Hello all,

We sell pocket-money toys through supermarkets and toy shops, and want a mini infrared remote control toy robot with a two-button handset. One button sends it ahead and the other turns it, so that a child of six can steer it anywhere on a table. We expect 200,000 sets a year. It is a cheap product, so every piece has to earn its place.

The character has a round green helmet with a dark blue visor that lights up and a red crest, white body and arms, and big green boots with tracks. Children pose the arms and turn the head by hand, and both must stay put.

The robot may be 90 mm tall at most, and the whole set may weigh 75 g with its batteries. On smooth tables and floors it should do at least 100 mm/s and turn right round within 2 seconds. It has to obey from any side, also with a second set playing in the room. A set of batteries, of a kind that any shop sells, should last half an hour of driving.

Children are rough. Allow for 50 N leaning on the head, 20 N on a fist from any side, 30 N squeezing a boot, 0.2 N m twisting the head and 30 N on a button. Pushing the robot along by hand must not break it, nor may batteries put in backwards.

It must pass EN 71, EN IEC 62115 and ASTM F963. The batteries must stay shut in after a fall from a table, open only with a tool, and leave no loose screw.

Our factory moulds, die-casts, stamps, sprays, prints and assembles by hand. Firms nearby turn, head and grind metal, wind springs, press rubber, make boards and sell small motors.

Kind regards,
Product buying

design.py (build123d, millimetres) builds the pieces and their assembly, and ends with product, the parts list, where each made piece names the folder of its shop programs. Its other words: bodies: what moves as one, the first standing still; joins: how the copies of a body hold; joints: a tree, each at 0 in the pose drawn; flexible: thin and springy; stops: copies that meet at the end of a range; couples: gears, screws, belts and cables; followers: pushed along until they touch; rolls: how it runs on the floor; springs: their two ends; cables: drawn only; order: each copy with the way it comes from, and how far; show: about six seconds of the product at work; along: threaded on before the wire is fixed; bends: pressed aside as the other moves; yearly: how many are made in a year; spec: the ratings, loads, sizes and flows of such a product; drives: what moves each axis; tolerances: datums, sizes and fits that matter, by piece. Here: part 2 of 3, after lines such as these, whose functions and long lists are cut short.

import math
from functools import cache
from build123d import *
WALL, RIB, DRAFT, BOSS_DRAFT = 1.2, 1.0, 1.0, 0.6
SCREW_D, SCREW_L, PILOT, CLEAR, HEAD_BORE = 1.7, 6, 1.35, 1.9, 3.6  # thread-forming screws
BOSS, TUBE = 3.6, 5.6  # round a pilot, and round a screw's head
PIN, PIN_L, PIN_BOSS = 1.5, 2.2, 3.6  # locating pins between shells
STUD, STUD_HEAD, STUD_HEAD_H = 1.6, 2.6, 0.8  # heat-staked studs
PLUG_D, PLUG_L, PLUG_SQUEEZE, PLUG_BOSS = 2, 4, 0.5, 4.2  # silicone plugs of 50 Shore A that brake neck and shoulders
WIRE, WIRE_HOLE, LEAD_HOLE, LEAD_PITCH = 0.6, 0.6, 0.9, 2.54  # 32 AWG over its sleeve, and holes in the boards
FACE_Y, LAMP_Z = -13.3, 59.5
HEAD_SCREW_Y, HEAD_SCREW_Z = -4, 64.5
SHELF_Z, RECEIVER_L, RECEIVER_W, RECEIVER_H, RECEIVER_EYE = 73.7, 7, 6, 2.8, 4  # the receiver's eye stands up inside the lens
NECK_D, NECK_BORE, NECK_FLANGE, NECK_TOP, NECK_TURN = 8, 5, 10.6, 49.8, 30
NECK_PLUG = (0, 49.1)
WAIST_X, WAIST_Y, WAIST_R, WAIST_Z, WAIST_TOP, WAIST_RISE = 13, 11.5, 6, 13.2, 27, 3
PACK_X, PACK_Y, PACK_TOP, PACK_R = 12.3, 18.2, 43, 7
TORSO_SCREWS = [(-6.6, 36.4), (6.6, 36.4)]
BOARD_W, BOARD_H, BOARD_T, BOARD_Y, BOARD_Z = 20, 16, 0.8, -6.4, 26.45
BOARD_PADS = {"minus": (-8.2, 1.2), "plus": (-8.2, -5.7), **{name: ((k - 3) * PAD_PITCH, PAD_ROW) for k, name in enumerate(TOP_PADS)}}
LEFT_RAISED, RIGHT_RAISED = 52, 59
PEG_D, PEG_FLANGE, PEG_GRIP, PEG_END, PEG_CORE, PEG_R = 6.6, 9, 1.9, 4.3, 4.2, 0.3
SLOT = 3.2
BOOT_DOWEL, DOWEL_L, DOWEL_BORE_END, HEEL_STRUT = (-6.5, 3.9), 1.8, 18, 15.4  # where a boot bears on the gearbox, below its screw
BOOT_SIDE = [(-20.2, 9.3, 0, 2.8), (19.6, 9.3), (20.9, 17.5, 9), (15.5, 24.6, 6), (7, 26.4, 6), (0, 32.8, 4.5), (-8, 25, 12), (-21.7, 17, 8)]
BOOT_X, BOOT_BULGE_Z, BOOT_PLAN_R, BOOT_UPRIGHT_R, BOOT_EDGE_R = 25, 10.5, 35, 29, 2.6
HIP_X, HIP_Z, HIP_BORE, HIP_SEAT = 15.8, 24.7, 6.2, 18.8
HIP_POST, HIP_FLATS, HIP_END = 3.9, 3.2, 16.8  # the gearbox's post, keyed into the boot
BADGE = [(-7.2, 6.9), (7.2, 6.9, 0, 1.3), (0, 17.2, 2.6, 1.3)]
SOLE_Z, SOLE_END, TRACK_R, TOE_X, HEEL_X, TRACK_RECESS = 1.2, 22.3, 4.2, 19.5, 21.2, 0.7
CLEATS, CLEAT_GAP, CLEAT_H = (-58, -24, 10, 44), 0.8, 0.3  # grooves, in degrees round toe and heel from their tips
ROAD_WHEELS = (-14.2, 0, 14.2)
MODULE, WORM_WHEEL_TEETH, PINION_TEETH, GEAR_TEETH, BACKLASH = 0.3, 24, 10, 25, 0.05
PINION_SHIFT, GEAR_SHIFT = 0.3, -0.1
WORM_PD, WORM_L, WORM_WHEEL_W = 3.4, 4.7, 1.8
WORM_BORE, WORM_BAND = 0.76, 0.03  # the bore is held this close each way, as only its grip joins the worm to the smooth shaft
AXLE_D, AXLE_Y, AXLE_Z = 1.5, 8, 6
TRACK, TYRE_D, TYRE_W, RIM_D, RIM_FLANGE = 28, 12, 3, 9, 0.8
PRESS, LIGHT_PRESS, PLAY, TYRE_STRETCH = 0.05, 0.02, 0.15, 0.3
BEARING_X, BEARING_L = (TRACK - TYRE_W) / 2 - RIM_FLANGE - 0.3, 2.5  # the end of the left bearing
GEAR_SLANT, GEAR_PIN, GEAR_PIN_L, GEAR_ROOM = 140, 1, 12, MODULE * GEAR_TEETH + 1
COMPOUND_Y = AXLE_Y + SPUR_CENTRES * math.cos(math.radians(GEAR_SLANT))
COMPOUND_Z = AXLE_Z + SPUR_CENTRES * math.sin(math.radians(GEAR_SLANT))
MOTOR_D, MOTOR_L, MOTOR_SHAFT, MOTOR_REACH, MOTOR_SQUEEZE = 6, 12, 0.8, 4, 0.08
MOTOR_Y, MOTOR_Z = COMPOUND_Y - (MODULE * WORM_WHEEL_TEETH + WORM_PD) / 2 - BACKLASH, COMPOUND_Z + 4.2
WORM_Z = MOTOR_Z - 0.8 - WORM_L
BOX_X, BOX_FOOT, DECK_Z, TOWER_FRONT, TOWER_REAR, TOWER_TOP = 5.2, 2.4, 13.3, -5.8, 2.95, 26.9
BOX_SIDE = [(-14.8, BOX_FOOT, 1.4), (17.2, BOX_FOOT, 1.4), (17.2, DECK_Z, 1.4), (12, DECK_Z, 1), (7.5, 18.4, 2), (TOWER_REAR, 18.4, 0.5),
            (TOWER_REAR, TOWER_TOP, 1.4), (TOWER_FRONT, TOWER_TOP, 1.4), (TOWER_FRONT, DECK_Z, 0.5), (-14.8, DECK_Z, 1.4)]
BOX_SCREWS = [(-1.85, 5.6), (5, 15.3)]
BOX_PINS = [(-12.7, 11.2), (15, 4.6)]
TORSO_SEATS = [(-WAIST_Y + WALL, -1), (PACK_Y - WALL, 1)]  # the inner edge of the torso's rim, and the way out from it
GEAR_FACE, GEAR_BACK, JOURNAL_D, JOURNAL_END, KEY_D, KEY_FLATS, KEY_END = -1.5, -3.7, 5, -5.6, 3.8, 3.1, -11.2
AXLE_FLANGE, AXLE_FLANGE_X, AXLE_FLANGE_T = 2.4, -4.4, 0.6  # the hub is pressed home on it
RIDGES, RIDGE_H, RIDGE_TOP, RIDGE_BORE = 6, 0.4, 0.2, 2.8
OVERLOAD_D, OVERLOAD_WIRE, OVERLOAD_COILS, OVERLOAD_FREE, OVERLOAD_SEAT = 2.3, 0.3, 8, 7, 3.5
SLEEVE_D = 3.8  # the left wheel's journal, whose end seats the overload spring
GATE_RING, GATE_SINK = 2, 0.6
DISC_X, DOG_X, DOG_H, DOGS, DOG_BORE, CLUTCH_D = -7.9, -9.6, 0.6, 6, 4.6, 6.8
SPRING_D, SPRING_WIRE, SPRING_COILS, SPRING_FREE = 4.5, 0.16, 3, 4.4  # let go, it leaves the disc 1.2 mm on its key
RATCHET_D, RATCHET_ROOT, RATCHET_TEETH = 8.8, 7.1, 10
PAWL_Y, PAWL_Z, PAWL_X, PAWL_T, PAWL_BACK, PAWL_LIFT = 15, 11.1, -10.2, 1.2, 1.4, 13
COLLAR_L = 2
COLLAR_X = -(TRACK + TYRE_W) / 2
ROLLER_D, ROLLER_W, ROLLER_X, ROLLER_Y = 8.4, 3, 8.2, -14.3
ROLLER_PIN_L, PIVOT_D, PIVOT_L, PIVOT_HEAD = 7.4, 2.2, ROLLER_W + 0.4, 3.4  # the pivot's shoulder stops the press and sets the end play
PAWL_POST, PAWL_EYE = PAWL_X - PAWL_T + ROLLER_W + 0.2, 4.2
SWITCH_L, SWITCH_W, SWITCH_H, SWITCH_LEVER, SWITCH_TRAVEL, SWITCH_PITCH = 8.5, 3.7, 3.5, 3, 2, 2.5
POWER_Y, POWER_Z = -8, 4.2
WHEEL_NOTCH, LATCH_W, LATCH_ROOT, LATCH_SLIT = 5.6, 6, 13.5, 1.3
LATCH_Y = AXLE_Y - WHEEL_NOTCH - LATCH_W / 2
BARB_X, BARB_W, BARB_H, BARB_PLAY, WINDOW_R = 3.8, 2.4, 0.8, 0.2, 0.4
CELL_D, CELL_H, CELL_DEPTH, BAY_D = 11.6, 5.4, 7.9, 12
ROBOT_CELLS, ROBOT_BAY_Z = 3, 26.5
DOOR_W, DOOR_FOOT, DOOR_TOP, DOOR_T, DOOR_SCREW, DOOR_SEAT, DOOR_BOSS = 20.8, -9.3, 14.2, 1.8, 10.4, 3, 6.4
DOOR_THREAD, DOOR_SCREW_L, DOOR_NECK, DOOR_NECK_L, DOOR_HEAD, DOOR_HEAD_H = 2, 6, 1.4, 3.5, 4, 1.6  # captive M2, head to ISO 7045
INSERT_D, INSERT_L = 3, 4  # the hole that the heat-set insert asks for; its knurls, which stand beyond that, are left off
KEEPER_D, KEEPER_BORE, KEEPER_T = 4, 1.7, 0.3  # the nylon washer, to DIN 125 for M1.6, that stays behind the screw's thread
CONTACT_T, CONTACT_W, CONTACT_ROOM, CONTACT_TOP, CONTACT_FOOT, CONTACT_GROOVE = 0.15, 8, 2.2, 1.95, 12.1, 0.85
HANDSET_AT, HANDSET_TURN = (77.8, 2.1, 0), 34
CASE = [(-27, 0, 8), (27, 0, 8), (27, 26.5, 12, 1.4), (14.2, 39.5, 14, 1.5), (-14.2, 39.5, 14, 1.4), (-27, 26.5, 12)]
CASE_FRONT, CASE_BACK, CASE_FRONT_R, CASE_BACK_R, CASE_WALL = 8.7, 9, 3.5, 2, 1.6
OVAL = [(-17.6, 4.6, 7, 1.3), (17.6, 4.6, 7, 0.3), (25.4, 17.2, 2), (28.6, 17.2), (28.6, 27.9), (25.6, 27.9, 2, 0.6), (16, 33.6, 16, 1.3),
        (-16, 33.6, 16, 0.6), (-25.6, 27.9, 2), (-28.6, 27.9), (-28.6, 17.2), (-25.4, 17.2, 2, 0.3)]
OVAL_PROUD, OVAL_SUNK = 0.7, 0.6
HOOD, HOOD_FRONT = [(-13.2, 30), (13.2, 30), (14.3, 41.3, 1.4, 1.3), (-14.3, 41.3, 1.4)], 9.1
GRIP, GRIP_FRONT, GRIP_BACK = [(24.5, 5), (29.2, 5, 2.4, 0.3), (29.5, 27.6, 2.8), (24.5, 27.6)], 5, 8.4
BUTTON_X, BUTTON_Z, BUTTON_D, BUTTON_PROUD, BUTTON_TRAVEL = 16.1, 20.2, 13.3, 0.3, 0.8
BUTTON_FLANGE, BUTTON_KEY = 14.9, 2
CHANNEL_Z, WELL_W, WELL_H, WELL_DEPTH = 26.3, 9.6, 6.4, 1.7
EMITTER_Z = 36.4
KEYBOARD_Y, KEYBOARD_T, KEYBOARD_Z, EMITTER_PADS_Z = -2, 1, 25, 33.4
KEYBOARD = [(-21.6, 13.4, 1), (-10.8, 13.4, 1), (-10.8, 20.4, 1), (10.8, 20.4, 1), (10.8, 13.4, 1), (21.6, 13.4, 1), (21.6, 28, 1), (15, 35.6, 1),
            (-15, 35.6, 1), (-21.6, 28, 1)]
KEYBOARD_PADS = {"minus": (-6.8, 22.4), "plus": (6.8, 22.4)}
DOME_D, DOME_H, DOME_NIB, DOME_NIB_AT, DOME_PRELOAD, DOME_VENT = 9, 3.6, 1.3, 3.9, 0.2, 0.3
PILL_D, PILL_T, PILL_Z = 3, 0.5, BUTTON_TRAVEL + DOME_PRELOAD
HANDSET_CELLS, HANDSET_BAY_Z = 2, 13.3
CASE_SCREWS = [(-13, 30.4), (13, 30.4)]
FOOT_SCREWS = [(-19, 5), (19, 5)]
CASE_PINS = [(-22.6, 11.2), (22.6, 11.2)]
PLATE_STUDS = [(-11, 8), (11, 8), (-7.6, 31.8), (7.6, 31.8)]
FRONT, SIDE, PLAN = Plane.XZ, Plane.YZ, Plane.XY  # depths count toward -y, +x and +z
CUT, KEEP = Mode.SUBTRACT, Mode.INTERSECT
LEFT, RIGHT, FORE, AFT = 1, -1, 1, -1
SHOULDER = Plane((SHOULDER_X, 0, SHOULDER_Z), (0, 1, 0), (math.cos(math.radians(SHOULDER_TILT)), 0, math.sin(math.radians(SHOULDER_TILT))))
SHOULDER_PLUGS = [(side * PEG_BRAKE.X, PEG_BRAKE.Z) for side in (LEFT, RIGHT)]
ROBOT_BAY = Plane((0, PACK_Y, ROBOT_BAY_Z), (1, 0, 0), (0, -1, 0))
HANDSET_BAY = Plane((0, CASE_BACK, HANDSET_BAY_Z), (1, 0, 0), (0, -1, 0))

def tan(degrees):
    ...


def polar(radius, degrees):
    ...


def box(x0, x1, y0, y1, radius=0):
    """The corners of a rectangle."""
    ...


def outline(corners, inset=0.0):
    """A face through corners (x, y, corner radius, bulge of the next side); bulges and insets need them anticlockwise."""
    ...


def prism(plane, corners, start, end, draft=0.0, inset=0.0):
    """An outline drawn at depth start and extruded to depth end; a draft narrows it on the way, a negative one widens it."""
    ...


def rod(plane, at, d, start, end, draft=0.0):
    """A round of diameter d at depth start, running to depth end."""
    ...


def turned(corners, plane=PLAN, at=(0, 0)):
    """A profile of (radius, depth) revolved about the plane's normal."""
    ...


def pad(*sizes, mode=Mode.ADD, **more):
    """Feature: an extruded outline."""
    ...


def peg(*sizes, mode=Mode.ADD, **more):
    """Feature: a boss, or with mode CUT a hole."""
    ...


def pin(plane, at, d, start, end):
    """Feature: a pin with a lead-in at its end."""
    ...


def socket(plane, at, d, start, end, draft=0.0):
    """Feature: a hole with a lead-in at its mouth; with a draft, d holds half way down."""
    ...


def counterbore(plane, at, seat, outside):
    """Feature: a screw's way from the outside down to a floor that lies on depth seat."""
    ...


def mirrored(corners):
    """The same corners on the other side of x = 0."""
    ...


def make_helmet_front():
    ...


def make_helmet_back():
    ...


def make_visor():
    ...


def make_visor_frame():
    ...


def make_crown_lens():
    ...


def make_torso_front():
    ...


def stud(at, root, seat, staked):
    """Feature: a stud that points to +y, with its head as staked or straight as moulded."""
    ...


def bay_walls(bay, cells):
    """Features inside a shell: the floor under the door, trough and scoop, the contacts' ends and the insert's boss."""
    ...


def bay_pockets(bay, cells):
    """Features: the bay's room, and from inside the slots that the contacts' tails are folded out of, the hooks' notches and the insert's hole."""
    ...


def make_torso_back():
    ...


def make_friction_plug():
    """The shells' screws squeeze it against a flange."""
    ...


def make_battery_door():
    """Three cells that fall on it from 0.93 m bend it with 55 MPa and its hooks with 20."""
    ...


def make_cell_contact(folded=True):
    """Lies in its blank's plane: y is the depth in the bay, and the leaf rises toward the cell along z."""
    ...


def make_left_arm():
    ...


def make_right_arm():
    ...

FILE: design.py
# ---------------------------------------------------------------- boots
def boot_dome(inset=0.0):
    """The barrel that forms a boot's outer side."""
    radius, axis = BOOT_UPRIGHT_R - inset, BOOT_X - BOOT_PLAN_R
    x, z = polar(radius, 55)
    centre = BOOT_PLAN_R - BOOT_UPRIGHT_R
    return turned([(0, -z), (centre + x, -z, 0, radius - x), (centre + x, z), (0, z)], Plane((axis, 0, BOOT_BULGE_Z), (-1, 0, 0), (0, 0, 1)))


@cache
def boot_body(inset=0.0):
    """A boot's outer body; with an inset it is open toward the middle."""
    with BuildPart() as body:
        pad(SIDE, BOOT_SIDE, SLOT / 2 - inset, 27, DRAFT, inset)
        add(boot_dome(inset), mode=KEEP)
        side = body.faces().filter_by(lambda f: f.geom_type in (GeomType.TORUS, GeomType.REVOLUTION)).sort_by(SortBy.AREA)[-1]
        fillet(side.edges() - side.edges().sort_by(Axis.Z)[:1], BOOT_EDGE_R - inset)
    return body.part


def sole_plan(inset=0.0):
    """A track narrows from heel to toe."""
    return [(0, -SOLE_END - 1), (TOE_X - inset, -SOLE_END - 1), (HEEL_X - inset, SOLE_END + 1), (0, SOLE_END + 1)]


def track_outline():
    end, middle = SOLE_END - TRACK_R, SOLE_Z + TRACK_R
    return [(-end, SOLE_Z), (end, SOLE_Z, 0, TRACK_R), (end, middle + TRACK_R), (-end, middle + TRACK_R, 0, TRACK_R)]


@cache
def track_body(inset=0.0):
    """The mock track under a boot; with an inset it is open toward the middle."""
    belt = prism(SIDE, track_outline(), SLOT / 2 - inset, BOOT_X, BOSS_DRAFT, inset)
    return belt & prism(PLAN, sole_plan(inset and inset + TRACK_RECESS), 0, 12)


def track():
    """The track with its rounded rim, the mock wheels in its sunk side, and cleats round toe and heel."""
    middle, end = SOLE_Z + TRACK_R, SOLE_END - TRACK_R
    body = track_body().fillet(0.4, track_body().faces().sort_by(Axis.X)[-1].edges())
    recess = prism(SIDE, track_outline(), 15, 25, inset=RIB + 0.2) - prism(PLAN, sole_plan(TRACK_RECESS), 0, 12)
    for y in ROAD_WHEELS:  # each with a slotted hub
        mock = rod(SIDE, (y, middle - 0.6), 4.4, 15, 25) - prism(SIDE, box(y - 0.4, y + 0.4, middle - 1.7, middle + 0.5), 15, 25)
        recess -= mock & prism(PLAN, sole_plan(0.3), 0, 12)
    foot = end + TRACK_R - CLEAT_H
    groove = prism(SIDE, [(foot, middle - CLEAT_GAP / 4), (foot + 1, middle - CLEAT_GAP), (foot + 1, middle + CLEAT_GAP), (foot, middle + CLEAT_GAP / 4)],
                   SLOT / 2, BOOT_X, -BOSS_DRAFT)
    heel = [groove.rotate(Axis((0, end, middle), (1, 0, 0)), angle) for angle in CLEATS]
    return body - recess - heel - [cut.mirror(FRONT) for cut in heel]


def boot_room():
    """The room in a boot: its bulge, its track and the opening between them."""
    between = prism(PLAN, [(0, -18.8), (TOE_X - 0.6, -18, 2), (HEEL_X - 0.6, 17.4, 4), (0, 18.2)], 4, 11)
    return [boot_body(WALL), track_body(WALL), between & prism(PLAN, sole_plan(WALL + TRACK_RECESS), 0, 12)]


def waist_notch():
    """The notch that the torso stands in."""
    notch = [(0, -15.9), (HIP_X, -15.2, 11.5), (HIP_X, 6, 8), (PACK_X + 0.4, 12, 3), (PACK_X + 0.4, 26), (0, 26)]
    return prism(PLAN, notch, 10, 40) & prism(SIDE, box(-30, 30, 17.3, 45), 0, 30, 2 * DRAFT)


def floor_notches():
    """The notches in a boot's floor for gearbox, wheel and roller, and the slit that frees the latch's tongue."""
    tongue = LATCH_Y - LATCH_W / 2
    floor = [(BOX_X + 0.3, BOX_SIDE[0][0], tongue - LATCH_SLIT / 2), (BOX_X + 0.3, AXLE_Y, BOX_SIDE[1][0]), (LATCH_ROOT, tongue - LATCH_SLIT, tongue),
             (TRACK / 2 + 2.2, AXLE_Y - WHEEL_NOTCH, AXLE_Y + WHEEL_NOTCH), (ROLLER_X + ROLLER_W + 1.3, ROLLER_Y - 4.2, ROLLER_Y + 4.4)]
    return [prism(SIDE, box(front, rear, 0, SOLE_Z + WALL + 0.6), 0, x, BOSS_DRAFT) for x, front, rear in floor]


def latch_window(foot=0.0):
    """The window in the latch's tongue that takes the barb, open down to foot."""
    wide = BARB_W / 2 + WINDOW_R
    return prism(PLAN, box(BARB_X - BARB_PLAY, BOX_X + 0.5, LATCH_Y - wide, LATCH_Y + wide, WINDOW_R), BOX_FOOT + 0.3, foot, -BOSS_DRAFT)


def hip_key(side, play=0.0):
    """The end of a hip post, with the two flats that clock the boot."""
    start, end, flat = side * (HIP_X - 0.2), side * HIP_END, (HIP_FLATS + play) / 2
    return rod(SIDE, (0, HIP_Z), HIP_POST - 0.3 + play, start, end, 5) & prism(SIDE, box(-3, 3, HIP_Z - flat, HIP_Z + flat), start, end)


@cache
def make_left_boot():
    butt = BOX_X + 0.05
    with BuildPart() as boot:
        peg(SIDE, (0, HIP_Z), HIP_BORE + 2 * RIB, HIP_X, 26, -DRAFT)  # cup round the screw
        add(boot_body(WALL / 2), mode=KEEP)
        add((boot_body() + track()) - boot_room())
        badge = prism(SIDE, BADGE, 20, 28) & boot_dome(-0.6)
        badge -= prism(SIDE, BADGE, 20, 28, inset=1.4) - boot_dome(-0.1)
        add((badge & prism(SIDE, BOOT_SIDE, SLOT / 2, 27, DRAFT, 0.1)) - boot_dome(WALL / 2))
        add([waist_notch(), *floor_notches(), latch_window()], mode=CUT)
        lead_in = [(SLOT / 2, SOLE_Z + WALL - 0.3), (SLOT / 2 + 0.6, SOLE_Z + WALL + 0.3), (SLOT / 2, SOLE_Z + WALL + 0.3)]  # on the tongue's tip
        pad(FRONT, lead_in, -LATCH_Y - LATCH_W, -LATCH_Y + LATCH_W, mode=CUT)
        struts = [rod(SIDE, BOOT_DOWEL, PIN_BOSS, butt, HEEL_X, -BOSS_DRAFT),  # they carry a hand's squeeze to the gearbox
                  prism(SIDE, box(HEEL_STRUT - RIB / 2, HEEL_STRUT + RIB / 2, SOLE_Z + WALL / 2, SOLE_Z + TRACK_R), butt, HEEL_X, -BOSS_DRAFT)]
        add([strut & track_body(WALL / 2) for strut in struts])
        socket(SIDE, BOOT_DOWEL, PIN + 0.05, butt, DOWEL_BORE_END, BOSS_DRAFT)
        peg(SIDE, (0, HIP_Z), HIP_BORE, HIP_SEAT, 27, -DRAFT, mode=CUT)
        peg(SIDE, (0, HIP_Z), CLEAR, HIP_X, HIP_SEAT, mode=CUT)
        add(hip_key(LEFT, 0.2), mode=CUT)
    return boot.part


def make_right_boot():
    with BuildPart() as boot:
        add(make_left_boot().mirror(SIDE))
    return boot.part


# ---------------------------------------------------------------- gearbox
def motor_cradle(side):
    """Features: three ribs that hold the motor upright, and two that back the board."""
    for z, rear in ((MOTOR_Z - WALL / 2 - 0.1, MOTOR_Y + 1.2), (MOTOR_Z + 4.6, TOWER_REAR - 0.5), (MOTOR_Z + MOTOR_L - 2.5, TOWER_REAR - 0.5)):
        pad(SIDE, box(TOWER_FRONT + 0.5, rear, z - WALL / 2, z + WALL / 2), side * (BOX_X - WALL), 0, BOSS_DRAFT)
    peg(PLAN, (0, MOTOR_Y), MOTOR_D - MOTOR_SQUEEZE, MOTOR_Z, MOTOR_Z + MOTOR_L, mode=CUT)
    peg(PLAN, (0, MOTOR_Y), WORM_PD + 1.4, MOTOR_Z - 2, TOWER_TOP + 1, mode=CUT)
    for z in (BOARD_Z - 6, BOARD_Z - 1.5):
        pad(SIDE, box(BOARD_Y + 0.02, TOWER_FRONT + 0.5, z - RIB / 2, z + RIB / 2), 0, side * 3)


def switch_pocket(side):
    """Features: floor, side and top of the power switch's pocket, with ways for its lever and its wires."""
    inner, top = side * (BOX_X - WALL), POWER_Z + SWITCH_H + 0.05
    pad(SIDE, box(POWER_Y - 5, POWER_Y + 4.2, 3, POWER_Z), inner, 0, BOSS_DRAFT)
    pad(SIDE, box(POWER_Y - 3, POWER_Y + 3, POWER_Z + 1.2, POWER_Z + 2.2), inner, side * (SWITCH_W / 2 + 0.05))
    pad(SIDE, box(POWER_Y - 4, POWER_Y + 4, top, top + RIB), inner, side * 0.9)
    pad(PLAN, box(-1.2, 1.2, POWER_Y - 2.5, POWER_Y + 2.5), 0, POWER_Z + 0.5, mode=CUT)
    pad(PLAN, box(-1.3, 1.3, POWER_Y - 2.4, POWER_Y + 1), DECK_Z - WALL - 0.5, DECK_Z + 1, mode=CUT)


def gearbox_posts(side):
    """Features: the posts that carry a roller and a boot, and the dowel that keeps the boot from swinging."""
    inner, roller, hip, pilot_end = side * (BOX_X - WALL), (ROLLER_Y, ROLLER_D / 2), (0, HIP_Z), HIP_SEAT - SCREW_L - 1.6
    peg(SIDE, roller, BOSS, 0, side * (ROLLER_X - 0.2), BOSS_DRAFT)
    socket(SIDE, roller, AXLE_D - LIGHT_PRESS, side * (ROLLER_X - 0.2), side * (ROLLER_X + ROLLER_W - ROLLER_PIN_L - 0.4))
    peg(SIDE, hip, HIP_POST + 0.2, inner, side * (HIP_X - 0.2), BOSS_DRAFT)
    add(hip_key(side))
    socket(SIDE, hip, PILOT, side * HIP_END, side * pilot_end, BOSS_DRAFT)
    peg(SIDE, hip, 2, inner, side * (pilot_end - WALL), BOSS_DRAFT, mode=CUT)
    pin(SIDE, BOOT_DOWEL, PIN, inner, side * (BOX_X + DOWEL_L))


def barb_way(side):
    """The way under the gearbox from its seam to the barb's catching face."""
    wide = BARB_W / 2 + 0.4
    return prism(SIDE, box(LATCH_Y - wide, LATCH_Y + wide, BOX_FOOT - BARB_H - 0.4, BOX_FOOT + 0.3), 0, side * BARB_X, 3 * DRAFT)


def barb(side):
    """Features: the ramped barb that a boot's latch snaps over, and the shallow groove behind it."""
    tip, root = BOX_FOOT - BARB_H, BOX_FOOT + 0.4
    section = [(BARB_X, tip), (BARB_X + 0.3, tip), (BOX_X, BOX_FOOT + 0.15), (BOX_X, root), (BARB_X, root)]
    pad(FRONT, section if side == LEFT else mirrored(section), -LATCH_Y - BARB_W / 2, -LATCH_Y + BARB_W / 2)
    add(barb_way(side), mode=CUT)


def gearbox_half(side):
    """Features that both halves have; a blind hole in each traps the gear's pin."""
    inner, compound = side * (BOX_X - WALL), (COMPOUND_Y, COMPOUND_Z)
    pad(SIDE, BOX_SIDE, 0, side * BOX_X, DRAFT)
    peg(SIDE, (AXLE_Y, AXLE_Z), GEAR_ROOM + 2 * RIB, 0, side * (BOX_X if side == RIGHT else WALL), DRAFT)  # blister under the axle gear
    pad(SIDE, BOX_SIDE, 0, inner, DRAFT, WALL, mode=CUT)
    for y, way in TORSO_SEATS:  # keep the torso from rocking on the hip posts
        rim = WAIST_Z + abs(y) * tan(WAIST_RISE)
        pad(SIDE, box(y - way * 0.7, y + way * 0.7, DECK_Z - RIB, rim - 0.04), 0, side * 3, DRAFT)
    motor_cradle(side)
    switch_pocket(side)
    for at in BOX_PINS:
        peg(SIDE, at, PIN_BOSS, inner, 0, BOSS_DRAFT)
    gearbox_posts(side)
    barb(side)
    peg(SIDE, compound, 3, inner, side * (GEAR_PIN_L / 2 + WALL), BOSS_DRAFT)
    if side == LEFT:
        peg(SIDE, compound, 3, inner, 2)
    socket(SIDE, compound, GEAR_PIN + 0.05, 2 if side == LEFT else inner, side * (GEAR_PIN_L / 2 + 0.05))


def make_gearbox_left():
    axle, inner = (AXLE_Y, AXLE_Z), BOX_X - WALL
    with BuildPart() as half:
        gearbox_half(LEFT)
        peg(SIDE, axle, SLEEVE_D + 2.6, inner, BEARING_X, BOSS_DRAFT)
        peg(SIDE, axle, SLEEVE_D + 0.6, inner, BEARING_X - BEARING_L, BOSS_DRAFT, mode=CUT)
        socket(SIDE, axle, SLEEVE_D + PLAY, BEARING_X, inner)
        pad(SIDE, box(AXLE_Y + 2.4, AXLE_Y + 3.5, AXLE_Z - 2.8, AXLE_Z + 0.4), inner, GEAR_FACE + 0.3, BOSS_DRAFT)  # thrust rib for the axle gear
        for at in BOX_SCREWS:
            peg(SIDE, at, CLEAR, inner - 0.1, BOX_X, mode=CUT)
        for at in BOX_PINS:
            socket(SIDE, at, PIN + PLAY, 0, PIN_L + 1)
    return half.part


def make_gearbox_right():
    axle, inner = (AXLE_Y, AXLE_Z), WALL - BOX_X
    with BuildPart() as half:
        gearbox_half(RIGHT)
        for at, tie in zip(BOX_SCREWS, (-2.6, 2.6)):
            pad(SIDE, box(at[0] - 1.5, at[0] + 1.5, at[1], at[1] + tie), inner, 0, BOSS_DRAFT)  # ties the boss to the wall
            peg(SIDE, at, BOSS, inner, -inner, BOSS_DRAFT)
            socket(SIDE, at, PILOT, -inner, BOX_X - SCREW_L - 0.8, BOSS_DRAFT)
        for at in BOX_PINS:
            pin(SIDE, at, PIN, 0, PIN_L)
        peg(SIDE, axle, GEAR_ROOM, inner, 0, -DRAFT, mode=CUT)
        socket(SIDE, axle, JOURNAL_D + PLAY, inner, -BOX_X)
        peg(SIDE, (PAWL_Y, PAWL_Z), BOSS, inner - 0.5, PAWL_POST, BOSS_DRAFT)
        socket(SIDE, (PAWL_Y, PAWL_Z), AXLE_D - LIGHT_PRESS, PAWL_POST, inner + 0.1)
        lifted = PAWL_Z + polar(PAWL_BACK, PAWL_LIFT)[0]  # a finger over the pawl ends its lift
        pad(SIDE, box(AXLE_Y + 1.6, AXLE_Y + 4, lifted, lifted + RIB), PAWL_X - PAWL_T / 2, inner - 0.5, -BOSS_DRAFT)
    return half.part


# ---------------------------------------------------------------- gears and wheels; z of each runs along the robot's x
def involute_gear(teeth, shift=0.0, turn=0.0):
    """A 20 degree involute outline with a tooth on the angle turn."""
    pitch, pressure = MODULE * teeth / 2, math.radians(20)
    base, root, tip = pitch * math.cos(pressure), pitch + MODULE * (shift - 1.25), pitch + MODULE * (shift + 1)
    involute = lambda a: math.tan(a) - a
    thick = (MODULE * (math.pi / 2 + 2 * shift * math.tan(pressure)) - 0.02) / (2 * pitch) + involute(pressure)
    half = lambda r: math.degrees(thick - involute(math.acos(min(base / r, 1))))
    radii = [root + (tip - root) * k / 4 for k in range(5)]
    edges = []
    for k in range(teeth):
        at, following = turn + 360 * k / teeth, turn + 360 * (k + 1) / teeth
        up, down = [polar(r, at - half(r)) for r in radii], [polar(r, at + half(r)) for r in radii[::-1]]
        edges += [Edge.make_spline([Vector(p) for p in up]), Edge.make_line(up[-1], down[0]), Edge.make_spline([Vector(p) for p in down]),
                  Edge.make_line(down[-1], polar(root, following - half(root)))]
    return Face(Wire(edges))


def teeth(count, start, end, shift=0.0, turn=0.0):
    """Feature: a spur gear from z = start up to end."""
    extrude(PLAN.offset(start) * involute_gear(count, shift, turn), end - start, dir=(0, 0, 1))


def make_worm():
    lead, tip, root = math.pi * MODULE, WORM_PD / 2 + MODULE, WORM_PD / 2 - 1.25 * MODULE
    gap = lambda r: lead / 4 + 0.03 + (r - WORM_PD / 2) * tan(20)
    groove = FRONT * outline([(root, -gap(root)), (tip + 0.1, -gap(tip + 0.1)), (tip + 0.1, gap(tip + 0.1)), (root, gap(root))])
    one_turn = Solid.sweep(groove, Wire([Edge.make_helix(lead, lead, root)]), is_frenet=True).rotate(Axis.Z, 90)
    with BuildPart() as worm:
        peg(PLAN, (0, 0), 2 * tip, 0, WORM_L)
        for k in range(-3, 5):
            add(one_turn.translate((0, 0, COMPOUND_Z - WORM_Z + k * lead)), mode=CUT)
        socket(PLAN, (0, 0), WORM_BORE, WORM_L, WALL)
    return worm.part


def make_compound_gear():
    with BuildPart() as gear:
        teeth(WORM_WHEEL_TEETH, -WORM_WHEEL_W / 2, WORM_WHEEL_W / 2)
        teeth(PINION_TEETH, WALL - BOX_X + 0.1, -WORM_WHEEL_W / 2, PINION_SHIFT, GEAR_SLANT + 180)
        peg(PLAN, (0, 0), 2.8, 0, 1.8)
        peg(PLAN, (0, 0), GEAR_PIN + 0.1, -BOX_X, 2, mode=CUT)
    return gear.part


def keyed(start, end, play=0.0):
    """The hub with two flats that the clutch disc slides on."""
    return rod(PLAN, (0, 0), KEY_D + play, start, end) & prism(PLAN, box(-3, 3, -(KEY_FLATS + play) / 2, (KEY_FLATS + play) / 2), start, end)


def ridges(face):
    """The overload clutch's ridges, from that face toward the hub."""
    foot = RIDGE_TOP / 2 + RIDGE_H
    ridge = prism(SIDE, [(-foot, face), (-RIDGE_TOP / 2, face - RIDGE_H), (RIDGE_TOP / 2, face - RIDGE_H), (foot, face)], RIDGE_BORE / 2 - 0.3, JOURNAL_D)
    return [ridge.rotate(Axis.Z, 360 * k / RIDGES) for k in range(RIDGES)]


def make_axle_gear():
    """Loose on the axle: it drives the hub through its ridges, and rides out of their grooves if a hand forces the wheels round."""
    ring = rod(PLAN, (0, 0), JOURNAL_D - 0.2, GEAR_BACK, JOURNAL_END) - rod(PLAN, (0, 0), RIDGE_BORE, GEAR_BACK, JOURNAL_END)
    with BuildPart() as gear:
        teeth(GEAR_TEETH, GEAR_BACK, GEAR_FACE, GEAR_SHIFT, GEAR_SLANT + 180 / GEAR_TEETH)
        add([ridge & ring for ridge in ridges(GEAR_BACK)])
        peg(PLAN, (0, 0), AXLE_D + 0.1, GEAR_FACE, GEAR_BACK, mode=CUT)
        sink = (-0.4, 0), (-0.35, GATE_SINK), (0.35, GATE_SINK), (0.4, 0)  # for the gate
        add(turned([(GATE_RING + r, GEAR_FACE - deep) for r, deep in sink]), mode=CUT)
    return gear.part


def make_axle_hub():
    """The axle's right journal, with the grooves of the overload clutch on one end and the clutch disc's key on the other."""
    face = GEAR_BACK - 0.05
    with BuildPart() as hub:
        pin(PLAN, (0, 0), JOURNAL_D, face, JOURNAL_END)
        add(keyed(JOURNAL_END, KEY_END))
        chamfer(hub.faces().sort_by(Axis.Z)[0].edges(), 0.3)
        add(ridges(GEAR_BACK), mode=CUT)
        peg(PLAN, (0, 0), AXLE_FLANGE + 0.2, face, AXLE_FLANGE_X, mode=CUT)
        socket(PLAN, (0, 0), AXLE_D - PRESS, AXLE_FLANGE_X, KEY_END)
        pad(PLAN, box(0, KEY_D, -0.5, 0.5), KEY_END, KEY_END + GATE_SINK, mode=CUT)  # sinks the gate
    return hub.part


def dogs(way):
    """Feature: sawtooth dogs on a face that looks up (1) or down (-1); their steep flanks drive the robot ahead."""
    span, slope = 180 / DOGS - 1, DOG_H / CLUTCH_D / math.sin(math.pi / DOGS)
    sector = [polar(DOG_BORE / 2, -span), (*polar(CLUTCH_D / 2, -span), 0, CLUTCH_D / 2 * (1 - math.cos(math.radians(span)))),
              polar(CLUTCH_D / 2, span), (*polar(DOG_BORE / 2, span), 0, -DOG_BORE / 2 * (1 - math.cos(math.radians(span))))]
    ramp = [(-2, DOG_X - way * 0.9), (2, DOG_X - way * 0.9), (2, DOG_X - 2 * slope), (-2, DOG_X + 2 * slope)]
    dog = prism(PLAN, sector, DOG_X - way * 0.8, DOG_X + way) & prism(SIDE, ramp, 0, 5)
    add([dog.rotate(Axis.Z, 360 * k / DOGS) for k in range(DOGS)])


def make_clutch_disc():
    with BuildPart() as disc:
        peg(PLAN, (0, 0), CLUTCH_D, DISC_X, DOG_X + DOG_H / 2 + 0.05)
        dogs(-1)
        add(keyed(JOURNAL_END, KEY_END - 1, PLAY), mode=CUT)
    return disc.part


def wheel(side):
    """Features of both wheels: flange, tyre seat, and a recess on the outer face."""
    inner, outer = (TRACK - TYRE_W) / 2, (TRACK + TYRE_W) / 2
    profile = [(0, inner - RIM_FLANGE), (RIM_D / 2 + 0.7, inner - RIM_FLANGE), (RIM_D / 2 + 0.7, inner), (RIM_D / 2, inner), (RIM_D / 2, outer - 0.3),
               (RIM_D / 2 - 0.2, outer), (RIM_D / 2 - RIB, outer), (RIM_D / 2 - RIB, inner + 0.4), (1.8, inner + 0.4), (1.8, outer), (0, outer)]
    add(turned([(r, side * z) for r, z in profile]))


def make_left_wheel():
    """Pressed on until the axle's end meets the anvil, flush with its face."""
    face, journal = (TRACK - TYRE_W) / 2 - RIM_FLANGE, BEARING_X - BEARING_L - 0.3
    with BuildPart() as body:
        wheel(LEFT)
        add(turned([(0, OVERLOAD_SEAT), (1.65, OVERLOAD_SEAT, 0.2), (SLEEVE_D / 2, journal), (SLEEVE_D / 2, face), (0, face)]))
        peg(PLAN, (0, 0), AXLE_D - PRESS, OVERLOAD_SEAT, TRACK, mode=CUT)
        peg(PLAN, (0, 0), AXLE_D + PLAY, OVERLOAD_SEAT, face + RIM_FLANGE, BOSS_DRAFT, mode=CUT)
    return body.part


def make_right_wheel():
    face, step = DOG_X - DOG_H / 2 - 0.05, 360 / RATCHET_TEETH
    tooth = (RATCHET_ROOT / 2, 90), (RATCHET_D / 2, 90), (RATCHET_D / 2, 94)
    ratchet = [polar(radius, angle + k * step) for k in range(RATCHET_TEETH) for radius, angle in tooth]
    with BuildPart() as body:
        wheel(RIGHT)
        pad(PLAN, ratchet, RIM_FLANGE - (TRACK - TYRE_W) / 2, face)
        dogs(1)
        socket(PLAN, (0, 0), KEY_D + 0.4, face, KEY_END - 0.25)  # room for the hub's key
        socket(PLAN, (0, 0), AXLE_D + PLAY, KEY_END - 0.25, -TRACK)
    return body.part


def make_tyre():
    bore = (RIM_D - TYRE_STRETCH) / 2
    with BuildPart() as tyre:
        add(turned([(bore, 0), (TYRE_D / 2, 0, 0.6), (TYRE_D / 2, TYRE_W, 0.6), (bore, TYRE_W)]))
    return tyre.part


def make_collar():
    """Pressed on until the axle's end meets the anvil, flush with its face."""
    with BuildPart() as collar:
        peg(PLAN, (0, 0), BOSS, 0, COLLAR_L)
        socket(PLAN, (0, 0), AXLE_D - PRESS, 0, COLLAR_L / 2)
        socket(PLAN, (0, 0), AXLE_D - PRESS, COLLAR_L, COLLAR_L / 2)
    return collar.part


def make_pawl():
    tip = (AXLE_Y + PLAY - PAWL_Y, AXLE_Z + RATCHET_ROOT / 2 + 0.03 - PAWL_Z)
    with BuildPart() as pawl:
        pad(PLAN, [tip, (tip[0] + 1.8, tip[1] + 0.6), (0, -0.6), (0, PAWL_BACK), (tip[0], PAWL_BACK + tip[0] * tan(PAWL_LIFT), 0.3)], 0, PAWL_T)
        peg(PLAN, (0, 0), PAWL_EYE, 0, ROLLER_W)
        peg(PLAN, (0, 0), PIVOT_D + 0.2, 0, ROLLER_W, mode=CUT)
    return pawl.part


def make_roller():
    with BuildPart() as roller:
        add(turned([(0, 0), (ROLLER_D / 2, 0, 0.8), (ROLLER_D / 2, ROLLER_W, 0.8), (0, ROLLER_W)]))
        for face, floor in ((0, 0.9), (ROLLER_W, ROLLER_W - 0.9)):
            add(turned([(2.1, face), (3.2, face), (3.1, floor), (2.2, floor)]), mode=CUT)
        peg(PLAN, (0, 0), PIVOT_D + 0.2, 0, ROLLER_W, mode=CUT)
    return roller.part


def axle_profile():
    start, end, r = COLLAR_X - COLLAR_L, -COLLAR_X, AXLE_D / 2
    flange = [(r, AXLE_FLANGE_X), *((AXLE_FLANGE / 2, AXLE_FLANGE_X + t) for t in (0, AXLE_FLANGE_T)), (r, AXLE_FLANGE_X + AXLE_FLANGE_T)]
    return [(0, start), (r - 0.2, start), (r, start + 0.3), *flange, (r, end - 0.3), (r - 0.2, end), (0, end)]


def make_axle():
    with BuildPart() as axle:
        add(turned(axle_profile()))
    return axle.part


def roller_pin_profile():
    r, pivot, head = AXLE_D / 2, PIVOT_D / 2, PIVOT_HEAD / 2
    return [(0, -ROLLER_PIN_L), (r - 0.2, -ROLLER_PIN_L), (r, 0.3 - ROLLER_PIN_L), (r, -PIVOT_L), (pivot, -PIVOT_L), (pivot, 0),
            (head, 0), (head, 0.45), (head - 0.25, 0.7), (0, 0.7)]


def make_roller_pin():
    with BuildPart() as body:
        add(turned(roller_pin_profile()))
    return body.part


def make_clutch_spring():
    """The room that its coils take."""
    with BuildPart() as spring:
        peg(PLAN, (0, 0), SPRING_D, 0, JOURNAL_END - DISC_X)
        peg(PLAN, (0, 0), SPRING_D - 2 * SPRING_WIRE, 0, JOURNAL_END - DISC_X, mode=CUT)
    return spring.part


def make_overload_spring():
    """The room that its coils take."""
    with BuildPart() as spring:
        peg(PLAN, (0, 0), OVERLOAD_D, 0, OVERLOAD_SEAT - GEAR_FACE)
        peg(PLAN, (0, 0), OVERLOAD_D - 2 * OVERLOAD_WIRE, 0, OVERLOAD_SEAT - GEAR_FACE, mode=CUT)
    return spring.part


def make_robot_board():
    with BuildPart() as board:
        pad(PLAN, box(-BOARD_W / 2, BOARD_W / 2, -BOARD_H / 2, BOARD_H / 2, 0.5), 0, BOARD_T)
        for at in BOARD_PADS.values():
            peg(PLAN, at, WIRE_HOLE, 0, BOARD_T, mode=CUT)
    return board.part


# ---------------------------------------------------------------- handset
def rounded(corners, depth, radius, inset=0.0):
    """A drafted body from the handset's seam to a face with a rounded edge."""
    body = prism(FRONT, corners, 0, depth - inset * math.copysign(1, depth), DRAFT, inset)
    far = body.faces().sort_by(Axis.Y)[0 if depth > 0 else -1]
    return body.fillet(radius - inset, far.edges()) if radius - inset > 0.2 else body


@cache
def case(half, inset=0.0):
    return rounded(CASE, CASE_FRONT, CASE_FRONT_R, inset) if half == FORE else rounded(CASE, -CASE_BACK, CASE_BACK_R, inset)

def plate_body(wider=0.0):
    """The outer body of the faceplate's oval and hood, which are let into the handset's front."""
    return [case(FORE, -OVAL_PROUD) & prism(FRONT, OVAL, 0, 11, inset=-wider), rounded(HOOD, HOOD_FRONT, 0.9, -wider)]


def emitter_hole():
    peg(PLAN, (0, 0), 5.2, EMITTER_Z + 1, 45, mode=CUT)
    peg(PLAN, (0, 0), 6.2, 41.9, 45, mode=CUT)


def make_handset_front():
    inner = CASE_FRONT - CASE_WALL
    with BuildPart() as shell:
        add(case(FORE))
        for body in plate_body(0.05):
            add(body - case(FORE, OVAL_SUNK), mode=CUT)
        add(case(FORE, CASE_WALL), mode=CUT)
        for at in CASE_SCREWS:
            peg(FRONT, at, BOSS, inner, KEYBOARD_T - KEYBOARD_Y, BOSS_DRAFT)
            socket(FRONT, at, PILOT, KEYBOARD_T - KEYBOARD_Y, inner + 0.25, BOSS_DRAFT)
        for at in FOOT_SCREWS:
            peg(FRONT, at, BOSS, inner + 0.4, 0, BOSS_DRAFT)
            socket(FRONT, at, PILOT, 0, inner - 0.5, BOSS_DRAFT)
        for at in CASE_PINS:
            peg(FRONT, at, PIN_BOSS, inner, 0, BOSS_DRAFT)
            pin(FRONT, at, PIN, 0, -PIN_L)
        for side in (LEFT, RIGHT):
            x = side * BUTTON_X
            peg(FRONT, (x, BUTTON_Z), BUTTON_D + 0.4, inner - 1, 11, mode=CUT)
            for way in (1, -1):  # a fork for the button's key
                edge = x + way * (BUTTON_KEY / 2 + 0.2)
                pad(FRONT, box(edge, edge + way * RIB, BUTTON_Z - BUTTON_FLANGE / 2 - 2, BUTTON_Z - BUTTON_FLANGE / 2 - 0.2), inner, inner - 2.2)
        pad(FRONT, box(-WELL_W / 2 - 0.5, WELL_W / 2 + 0.5, CHANNEL_Z - WELL_H / 2 - 0.5, CHANNEL_Z + WELL_H / 2 + 0.5, 0.5), inner - 1, 11, mode=CUT)
        for at in PLATE_STUDS:
            peg(FRONT, at, STUD + 0.15, inner - 1, 11, mode=CUT)
        emitter_hole()
    return shell.part


def make_faceplate(staked=True):
    face, under = CASE_FRONT + OVAL_PROUD, CASE_FRONT - OVAL_SUNK
    well = box(-WELL_W / 2, WELL_W / 2, CHANNEL_Z - WELL_H / 2, CHANNEL_Z + WELL_H / 2)
    with BuildPart() as plate:
        add(plate_body())
        add(case(FORE, OVAL_SUNK), mode=CUT)
        for grip in (GRIP, mirrored(GRIP)):
            add(rounded(grip, GRIP_FRONT, 1.8) - case(FORE, -0.03))
            add(rounded(grip, GRIP_FRONT, 1.8, WALL), mode=CUT)
        pad(FRONT, well, under, face - WELL_DEPTH - 0.9, inset=-0.3)
        pad(FRONT, well, face, face - WELL_DEPTH, 38, mode=CUT)
        pad(FRONT, box(-2.5, 2.5, CHANNEL_Z - 1.25, CHANNEL_Z + 1.25), 5, face, mode=CUT)
        for side in (LEFT, RIGHT):
            peg(FRONT, (side * BUTTON_X, BUTTON_Z), BUTTON_D + 0.3, 6, 11, mode=CUT)
        for at in PLATE_STUDS:
            stud(at, under + 0.3, CASE_FRONT - CASE_WALL, staked)
        emitter_hole()
    return plate.part


@cache
def handset_back_body(inset=0.0):
    with BuildPart() as body:
        add(case(AFT, inset))
        add(rounded(HOOD, 0.3 - CASE_BACK, 1.1, inset))
        for grip in (GRIP, mirrored(GRIP)):
            add(rounded([(math.copysign(20, c[0]), c[1]) if len(c) < 3 or not c[2] else c for c in grip], -GRIP_BACK, 1.8, inset))
    return body.part


def handset_screws():
    """Each screw's place, and the depth that its tube ends on: the upper pair clamps the board too."""
    return [(at, -KEYBOARD_Y) for at in CASE_SCREWS] + [(at, 0) for at in FOOT_SCREWS]


def make_handset_back():
    with BuildPart() as shell:
        add(handset_back_body() - handset_back_body(WALL))
        bay_walls(HANDSET_BAY, HANDSET_CELLS)
        for at, seat in handset_screws():
            peg(FRONT, at, TUBE, seat, WALL / 2 - CASE_BACK, -BOSS_DRAFT)
            counterbore(FRONT, at, seat, -CASE_BACK)
        for at in CASE_PINS:
            peg(FRONT, at, PIN_BOSS, WALL / 2 - CASE_BACK, 0, BOSS_DRAFT)
            socket(FRONT, at, PIN + 0.1, 0, -6)
        for side in (LEFT, RIGHT):  # posts behind the buttons
            peg(FRONT, (side * BUTTON_X, BUTTON_Z), BOSS + 0.4, WALL / 2 - CASE_BACK, -KEYBOARD_Y, BOSS_DRAFT)
            peg(FRONT, (side * BUTTON_X, BUTTON_Z), 1.8, -KEYBOARD_Y, WALL - CASE_BACK, BOSS_DRAFT, mode=CUT)
        bay_pockets(HANDSET_BAY, HANDSET_CELLS)
        emitter_hole()
    return shell.part


def button(arrow):
    """Features of a button, from the face of its flange on z = 0: cap, keyed flange, stem and a sunk arrow."""
    top, stem = CASE_WALL + OVAL_PROUD + BUTTON_PROUD, KEYBOARD_T - KEYBOARD_Y + DOME_H - DOME_PRELOAD - CASE_FRONT + CASE_WALL
    r, flange = BUTTON_D / 2, BUTTON_FLANGE / 2
    add(turned([(0, stem), (1.3, stem), (1.3, top - WALL), (r - RIB, top - WALL), (r - RIB, -RIB),
                (flange, -RIB), (flange, 0), (r, 0), (r, top, 0.4), (0, top)]))
    pad(PLAN, box(-BUTTON_KEY / 2, BUTTON_KEY / 2, -flange - 1.6, -flange + 0.5), -RIB, 0)
    pad(PLAN, arrow, top - 0.25, top, mode=CUT)


def make_forward_button():
    with BuildPart() as body:
        button([(-0.5, -3.2), (0.5, -3.2), (0.5, 1), (1.7, 1), (0, 3.4), (-1.7, 1), (-0.5, 1)])
    return body.part


def make_turn_button():
    with BuildPart() as body:
        button([(3.2, 2.2), (-3.2, 2.2), (-3.2, -1.8), (0.4, -1.8), (0.4, -2.9), (2.7, -1.3),
                (0.4, 0.3), (0.4, -0.8), (-2.2, -0.8), (-2.2, 1.2), (3.2, 1.2)])
    return body.part


def make_contact_dome():
    """A silicone spring, vented under its foot; the pill on its tip bridges two pads."""
    r, tip = DOME_D / 2, PILL_Z + PILL_T
    with BuildPart() as dome:
        add(turned([(0, tip), (PILL_D / 2, tip), (PILL_D / 2, 2.2), (3.1, 0.6), (3.1, 0), (r, 0), (r, 0.9),
                    (3.5, 0.9), (1.8, 2.6), (1.8, DOME_H), (0, DOME_H)]))
        for y in (-DOME_NIB_AT, DOME_NIB_AT):
            pin(PLAN, (0, y), DOME_NIB, 0.5, -KEYBOARD_T - 0.6)
        pad(PLAN, box(-r, r, -0.5, 0.5), 0, DOME_VENT, mode=CUT)
    return dome.part


def keyboard_holes():
    """The handset board's plain holes: place and diameter."""
    nibs = [(side * BUTTON_X, BUTTON_Z + way * DOME_NIB_AT) for side in (LEFT, RIGHT) for way in (1, -1)]
    return [(at, 2) for at in CASE_SCREWS] + [(at, DOME_NIB - 0.1) for at in nibs]


def make_handset_board():
    leads = [((k * SWITCH_PITCH, CHANNEL_Z), LEAD_HOLE) for k in (-1, 0, 1)] + [((k * LEAD_PITCH / 2, EMITTER_PADS_Z), LEAD_HOLE) for k in (-1, 1)]
    with BuildPart() as board:
        pad(PLAN, [(x, z - KEYBOARD_Z, r) for x, z, r in KEYBOARD], 0, KEYBOARD_T)
        for (x, z), d in keyboard_holes() + leads + [(at, WIRE_HOLE) for at in KEYBOARD_PADS.values()]:
            peg(PLAN, (x, z - KEYBOARD_Z), d, 0, KEYBOARD_T, mode=CUT)
    return board.part


# ---------------------------------------------------------------- bought parts
def cross_head(d, high):
    """Feature: a pan head with its cross recess."""
    add(turned([(0, 0), (d / 2, 0), (d / 2, high, 0.7), (0, high)]))
    for wide, long in ((0.2, 0.9), (0.9, 0.2)):
        pad(PLAN, box(-wide, wide, -long, long), high - 0.8, high, mode=CUT)


def make_screw():
    with BuildPart() as screw:
        cross_head(3.2, 1.4)
        add(turned([(0, 0), (SCREW_D / 2, 0), (SCREW_D / 2, 1.4 - SCREW_L), (0.15, -SCREW_L), (0, -SCREW_L)]))
    return screw.part


def make_door_screw():
    """Its thread's shoulder meets the keeper, so that its last turns lift the door."""
    neck, thread = DOOR_NECK / 2, DOOR_THREAD / 2
    with BuildPart() as screw:
        cross_head(DOOR_HEAD, DOOR_HEAD_H)
        add(turned([(0, 0), (neck, 0), (neck, -DOOR_NECK_L), (thread, -DOOR_NECK_L), (thread, 0.3 - DOOR_SCREW_L),
                    (thread - 0.3, -DOOR_SCREW_L), (0, -DOOR_SCREW_L)]))
    return screw.part


def make_door_insert():
    with BuildPart() as insert:
        peg(PLAN, (0, 0), INSERT_D, 0, -INSERT_L)
        peg(PLAN, (0, 0), DOOR_THREAD, 0, -INSERT_L, mode=CUT)
    return insert.part


def make_screw_keeper():
    """The screw's thread forms its way through it once, and it then lies on the screw's neck."""
    with BuildPart() as washer:
        peg(PLAN, (0, 0), KEEPER_D, 0, KEEPER_T)
        peg(PLAN, (0, 0), KEEPER_BORE, 0, KEEPER_T, mode=CUT)
    return washer.part


def make_contact_pill():
    """Where it lies in its dome."""
    with BuildPart() as pill:
        peg(PLAN, (0, 0), PILL_D, PILL_Z, PILL_Z + PILL_T)
    return pill.part


def make_gear_pin():
    with BuildPart() as body:
        peg(PLAN, (0, 0), GEAR_PIN, 0, GEAR_PIN_L)
        chamfer(body.edges().filter_by(GeomType.CIRCLE), 0.1)
    return body.part


def make_cell():
    """IEC LR44, the minus cap on z = 0."""
    with BuildPart() as cell:
        add(turned([(0, 0), (4.4, 0), (4.4, 0.3), (CELL_D / 2, 0.3, 0.5), (CELL_D / 2, CELL_H, 0.3), (0, CELL_H)]))
    return cell.part


def make_motor_can():
    with BuildPart() as can:
        add(turned([(0, 0.4 - MOTOR_L), (2.5, 0.4 - MOTOR_L), (2.5, -MOTOR_L), (MOTOR_D / 2, -MOTOR_L),
                    (MOTOR_D / 2, 0, 0.4), (1.1, 0), (1.1, 0.5), (0, 0.5)]))
        peg(PLAN, (0, 0), MOTOR_SHAFT + 0.06, 0.5, 2 - MOTOR_L, mode=CUT)
    return can.part


def make_motor_shaft():
    with BuildPart() as shaft:
        pin(PLAN, (0, 0), MOTOR_SHAFT, 3 - MOTOR_L, MOTOR_REACH)
    return shaft.part


def make_switch_body():
    with BuildPart() as body:
        pad(PLAN, box(-SWITCH_L / 2, SWITCH_L / 2, -SWITCH_W / 2, SWITCH_W / 2), 0, SWITCH_H)
        pad(PLAN, box(-1 - SWITCH_TRAVEL / 2, 1 + SWITCH_TRAVEL / 2, -0.85, 0.85), SWITCH_H - 1, SWITCH_H, mode=CUT)
        for k in (-1, 0, 1):
            pad(PLAN, box(k * SWITCH_PITCH - 0.3, k * SWITCH_PITCH + 0.3, -0.2, 0.2), 0, -3.2)
    return body.part


def make_switch_lever():
    with BuildPart() as lever:  # at the -x end of its travel
        pad(PLAN, box(-SWITCH_TRAVEL / 2 - 1, -SWITCH_TRAVEL / 2 + 1, -0.75, 0.75), SWITCH_H - 0.95, SWITCH_H + SWITCH_LEVER)
    return lever.part


def lamp_body(d, high):
    add(turned([(0, 0), (d / 2 + 0.4, 0), (d / 2 + 0.4, 1), (d / 2, 1), (d / 2, high, d / 2 - 0.05), (0, high)]))


def make_lamp():
    with BuildPart() as lamp:
        lamp_body(3, 5.2)
        for x in (-LEAD_PITCH / 2, LEAD_PITCH / 2):
            pad(PLAN, box(x - 0.25, x + 0.25, -0.25, 0.25), 0, -4)
    return lamp.part


def make_emitter():
    drop = EMITTER_PADS_Z - EMITTER_Z
    with BuildPart() as lamp:
        lamp_body(5, 8.6)
        lead = [(0.25, 0), (-0.25, 0), (-0.25, drop + 0.25, 0.3), (KEYBOARD_Y - 2, drop + 0.25),
                (KEYBOARD_Y - 2, drop - 0.25), (0.25, drop - 0.25, 0.8)]
        for x in (-LEAD_PITCH / 2, LEAD_PITCH / 2):  # leads, bent into the board
            pad(SIDE, lead, x - 0.25, x + 0.25)
    return lamp.part


def make_receiver():
    r = RECEIVER_EYE / 2
    with BuildPart() as receiver:
        pad(PLAN, box(-RECEIVER_L / 2, RECEIVER_L / 2, -RECEIVER_W / 2, RECEIVER_W / 2), 0, RECEIVER_H)
        add(turned([(0, RECEIVER_H), (r, RECEIVER_H), (r, RECEIVER_H + r, r - 0.1), (0, RECEIVER_H + r)]))
        for y in (-LEAD_PITCH, 0, LEAD_PITCH):
            pad(SIDE, box(y - 0.25, y + 0.25, 1, 1.4), RECEIVER_L / 2, 6.5)
    return receiver.part


# ---------------------------------------------------------------- places
X, Y, Z = (1, 0, 0), (0, 1, 0), (0, 0, 1)
TO_RIGHT, TO_FRONT, DOWN = (-1, 0, 0), (0, -1, 0), (0, 0, -1)
HANDSET = Location(HANDSET_AT, (0, 0, HANDSET_TURN))
AXLE = Plane((0, AXLE_Y, AXLE_Z), Y, X).location
LEFT_ARM = SHOULDER.location * Rot(0, 0, -LEFT_RAISED)
RIGHT_ARM = Rot(0, 0, 180) * SHOULDER.location * Rot(0, 0, RIGHT_RAISED)
MOTOR = Location((0, MOTOR_Y, MOTOR_Z), (180, 0, 0))
POWER = Plane((0, POWER_Y, POWER_Z + SWITCH_H), TO_FRONT, DOWN).location
BOARD = Plane((0, BOARD_Y, BOARD_Z), X, TO_FRONT).location
BAYS = [ROBOT_BAY.location, HANDSET * HANDSET_BAY.location]
CHANNEL = HANDSET * Plane((0, KEYBOARD_Y - KEYBOARD_T, CHANNEL_Z), TO_RIGHT, TO_FRONT).location
LAMP = Plane((0, FACE_Y + WALL + 1, LAMP_Z), X, TO_FRONT).location
BUTTON_Y = CASE_WALL - CASE_FRONT
ROLLER_HEAD = ROLLER_X - 0.2 + PIVOT_L
DOMES = [HANDSET * Plane((side * BUTTON_X, KEYBOARD_Y - KEYBOARD_T, BUTTON_Z), X, TO_FRONT).location for side in (LEFT, RIGHT)]


def facing(origin, way):
    """The place of a part whose z points that way."""
    return Plane(origin, Y if way[0] else X, way).location


def on_handset(x, y, z):
    return HANDSET * facing((x, y, z), TO_FRONT)


def cell_places(bay, cells):
    return [bay * facing(((k - cells / 2) * CELL_H, 0, CELL_DEPTH), X) for k in range(cells)]


def contact_places(bay, cells):
    return [bay * Plane((side * (cells * CELL_H / 2 + CONTACT_ROOM), 0, 0), (0, -side, 0), (-side, 0, 0)).location for side in (LEFT, RIGHT)]


if __name__ == "__main__":
    tyre, roller, roller_pin, plug = make_tyre(), make_roller(), make_roller_pin(), make_friction_plug()
    door, door_screw, insert, keeper, screw = make_battery_door(), make_door_screw(), make_door_insert(), make_screw_keeper(), make_screw()
    cell, contact, dome, switch, lever = make_cell(), make_cell_contact(), make_contact_dome(), make_switch_body(), make_switch_lever()
    pill, sides = make_contact_pill(), (LEFT, RIGHT)
    assembly = Compound(children=[
        Location() * make_gearbox_left(),  # Gearbox left-1
        Location() * make_gearbox_right(),  # Gearbox right-1
        MOTOR * make_motor_can(),  # Motor can-1
        MOTOR * make_motor_shaft(),  # Motor shaft-1
        Location((0, MOTOR_Y, WORM_Z)) * make_worm(),  # Worm-1
        facing((-GEAR_PIN_L / 2, COMPOUND_Y, COMPOUND_Z), X) * make_gear_pin(),  # Gear pin-1
        facing((0, COMPOUND_Y, COMPOUND_Z), X) * make_compound_gear(),  # Compound gear-1
        AXLE * make_axle(),  # Axle-1
        AXLE * make_axle_hub(),  # Axle hub-1
        AXLE * make_axle_gear(),  # Axle gear-1
        AXLE * Pos(0, 0, GEAR_FACE) * make_overload_spring(),  # Overload spring-1
        AXLE * Pos(0, 0, DISC_X) * make_clutch_spring(),  # Clutch spring-1
        AXLE * make_clutch_disc(),  # Clutch disc-1
        AXLE * make_left_wheel(),  # Left wheel-1
        AXLE * make_right_wheel(),  # Right wheel-1
        *[AXLE * Pos(0, 0, (side * TRACK - TYRE_W) / 2) * tyre for side in sides],  # Tyre
        AXLE * Pos(0, 0, COLLAR_X - COLLAR_L) * make_collar(),  # Collar-1
        facing((PAWL_X - PAWL_T, PAWL_Y, PAWL_Z), X) * make_pawl(),  # Pawl-1
        *[facing((side * ROLLER_X, ROLLER_Y, ROLLER_D / 2), (side, 0, 0)) * roller for side in sides],  # Roller
        *[facing((side * ROLLER_HEAD, ROLLER_Y, ROLLER_D / 2), (side, 0, 0)) * roller_pin for side in sides],  # Roller pin
        facing((PAWL_POST - PIVOT_L, PAWL_Y, PAWL_Z), TO_RIGHT) * roller_pin,  # Roller pin-3
        POWER * switch,  # Switch body-1
        POWER * lever,  # Switch lever-1
        Location() * make_torso_front(),  # Torso front-1
        Location() * make_torso_back(),  # Torso back-1
        *[facing((x, PEG_FLANGE / 2 - PLUG_SQUEEZE, z), Y) * plug for x, z in SHOULDER_PLUGS],  # Friction plug
        facing((NECK_PLUG[0], NECK_FLANGE / 2 - PLUG_SQUEEZE, NECK_PLUG[1]), Y) * plug,  # Friction plug-3
        BOARD * make_robot_board(),  # Robot board-1
        LEFT_ARM * make_left_arm(),  # Left arm-1
        RIGHT_ARM * make_right_arm(),  # Right arm-1
        Location() * make_left_boot(),  # Left boot-1
        Location() * make_right_boot(),  # Right boot-1
        Location() * make_helmet_front(),  # Helmet front-1
        Location() * make_helmet_back(),  # Helmet back-1
        Location() * make_visor(),  # Visor-1
        Location() * make_visor_frame(),  # Visor frame-1
        Location() * make_crown_lens(),  # Crown lens-1
        LAMP * make_lamp(),  # Head lamp-1
        Location((0, 0, SHELF_Z)) * make_receiver(),  # Infrared receiver-1
        HANDSET * make_handset_front(),  # Handset front-1
        HANDSET * make_handset_back(),  # Handset back-1
        HANDSET * make_faceplate(),  # Faceplate-1
        on_handset(BUTTON_X, BUTTON_Y, BUTTON_Z) * make_forward_button(),  # Forward button-1
        on_handset(-BUTTON_X, BUTTON_Y, BUTTON_Z) * make_turn_button(),  # Turn button-1
        *[place * dome for place in DOMES],  # Contact dome
        *[place * pill for place in DOMES],  # Contact pill
        on_handset(0, KEYBOARD_Y, KEYBOARD_Z) * make_handset_board(),  # Handset board-1
        CHANNEL * switch,  # Switch body-2
        CHANNEL * lever,  # Switch lever-2
        HANDSET * Pos(0, 0, EMITTER_Z) * make_emitter(),  # Infrared emitter-1
        *[place * cell for bay, cells in zip(BAYS, (ROBOT_CELLS, HANDSET_CELLS)) for place in cell_places(bay, cells)],  # Cell
        *[place * contact for bay, cells in zip(BAYS, (ROBOT_CELLS, HANDSET_CELLS)) for place in contact_places(bay, cells)],  # Cell contact
        BAYS[0] * door,  # Robot door-1
        BAYS[1] * door,  # Handset door-1
        *[bay * facing((0, DOOR_SCREW, DOOR_HEAD_H), DOWN) * door_screw for bay in BAYS],  # Door screw
        *[bay * Pos(0, DOOR_SCREW, DOOR_SEAT - KEEPER_T) * keeper for bay in BAYS],  # Screw keeper
        *[bay * Pos(0, DOOR_SCREW, DOOR_SEAT + RIB + INSERT_L) * insert for bay in BAYS],  # Door insert
        *[facing((BOX_X, y, z), X) * screw for y, z in BOX_SCREWS],  # Screw
        *[facing((x, WALL, z), Y) * screw for x, z in TORSO_SCREWS],  # Screw
        facing((0, HEAD_SCREW_Y + WALL, HEAD_SCREW_Z), Y) * screw,  # Screw
        *[facing((side * HIP_SEAT, 0, HIP_Z), (side, 0, 0)) * screw for side in sides],  # Screw
        *[HANDSET * facing((x, WALL - seat, z), Y) * screw for (x, z), seat in handset_screws()],  # Screw
    ])


# ---------------------------------------------------------------- product
GREEN, WHITE = "#62d82a plastic", "#f1f1ec plastic"
MOTOR_NAME = "coreless motor 6 x 12, shaft 0.8, 4.5 V, 12000 rpm at 60 mA, stall 0.2 mN m"
SWITCH_NAME = "slide switch SPDT, 8.5 x 3.7, 2 mm travel, lever 3"


def point(place, x=0, y=0, z=0):
    return list((place * Pos(x, y, z)).position)


def heading(place, way):
    return list((place * Pos(way)).position - place.position)


def made(names, material, finish, **more):
    return {name: {"folder": name.lower().replace(" ", "_"), "material": material, "finish": finish, **more} for name in names.split(", ")}


def put(copies, way, travel=25):
    return {"put": copies.split(", "), "from": list(way), "travel": travel}


def hinge(name, moves, at, axis, **more):
    return {"name": name, "type": "hinge", "on": "chassis", "moves": moves, "at": list(at), "axis": list(axis), **more}


def slide(name, on, moves, at, axis, travel, **more):
    return {"name": name, "type": "slide", "on": on, "moves": moves, "at": list(at), "axis": list(axis), "range": list(travel), **more}


def wire(colour, *points):
    """A wire through (body, point, direction)."""
    return {"d": WIRE, "finish": f"{colour} plastic", "through": [[body, list(at), list(way)] for body, at, way in points]}


def board_end(pad_name):
    return "chassis", point(BOARD, *BOARD_PADS[pad_name], BOARD_T / 2), TO_FRONT
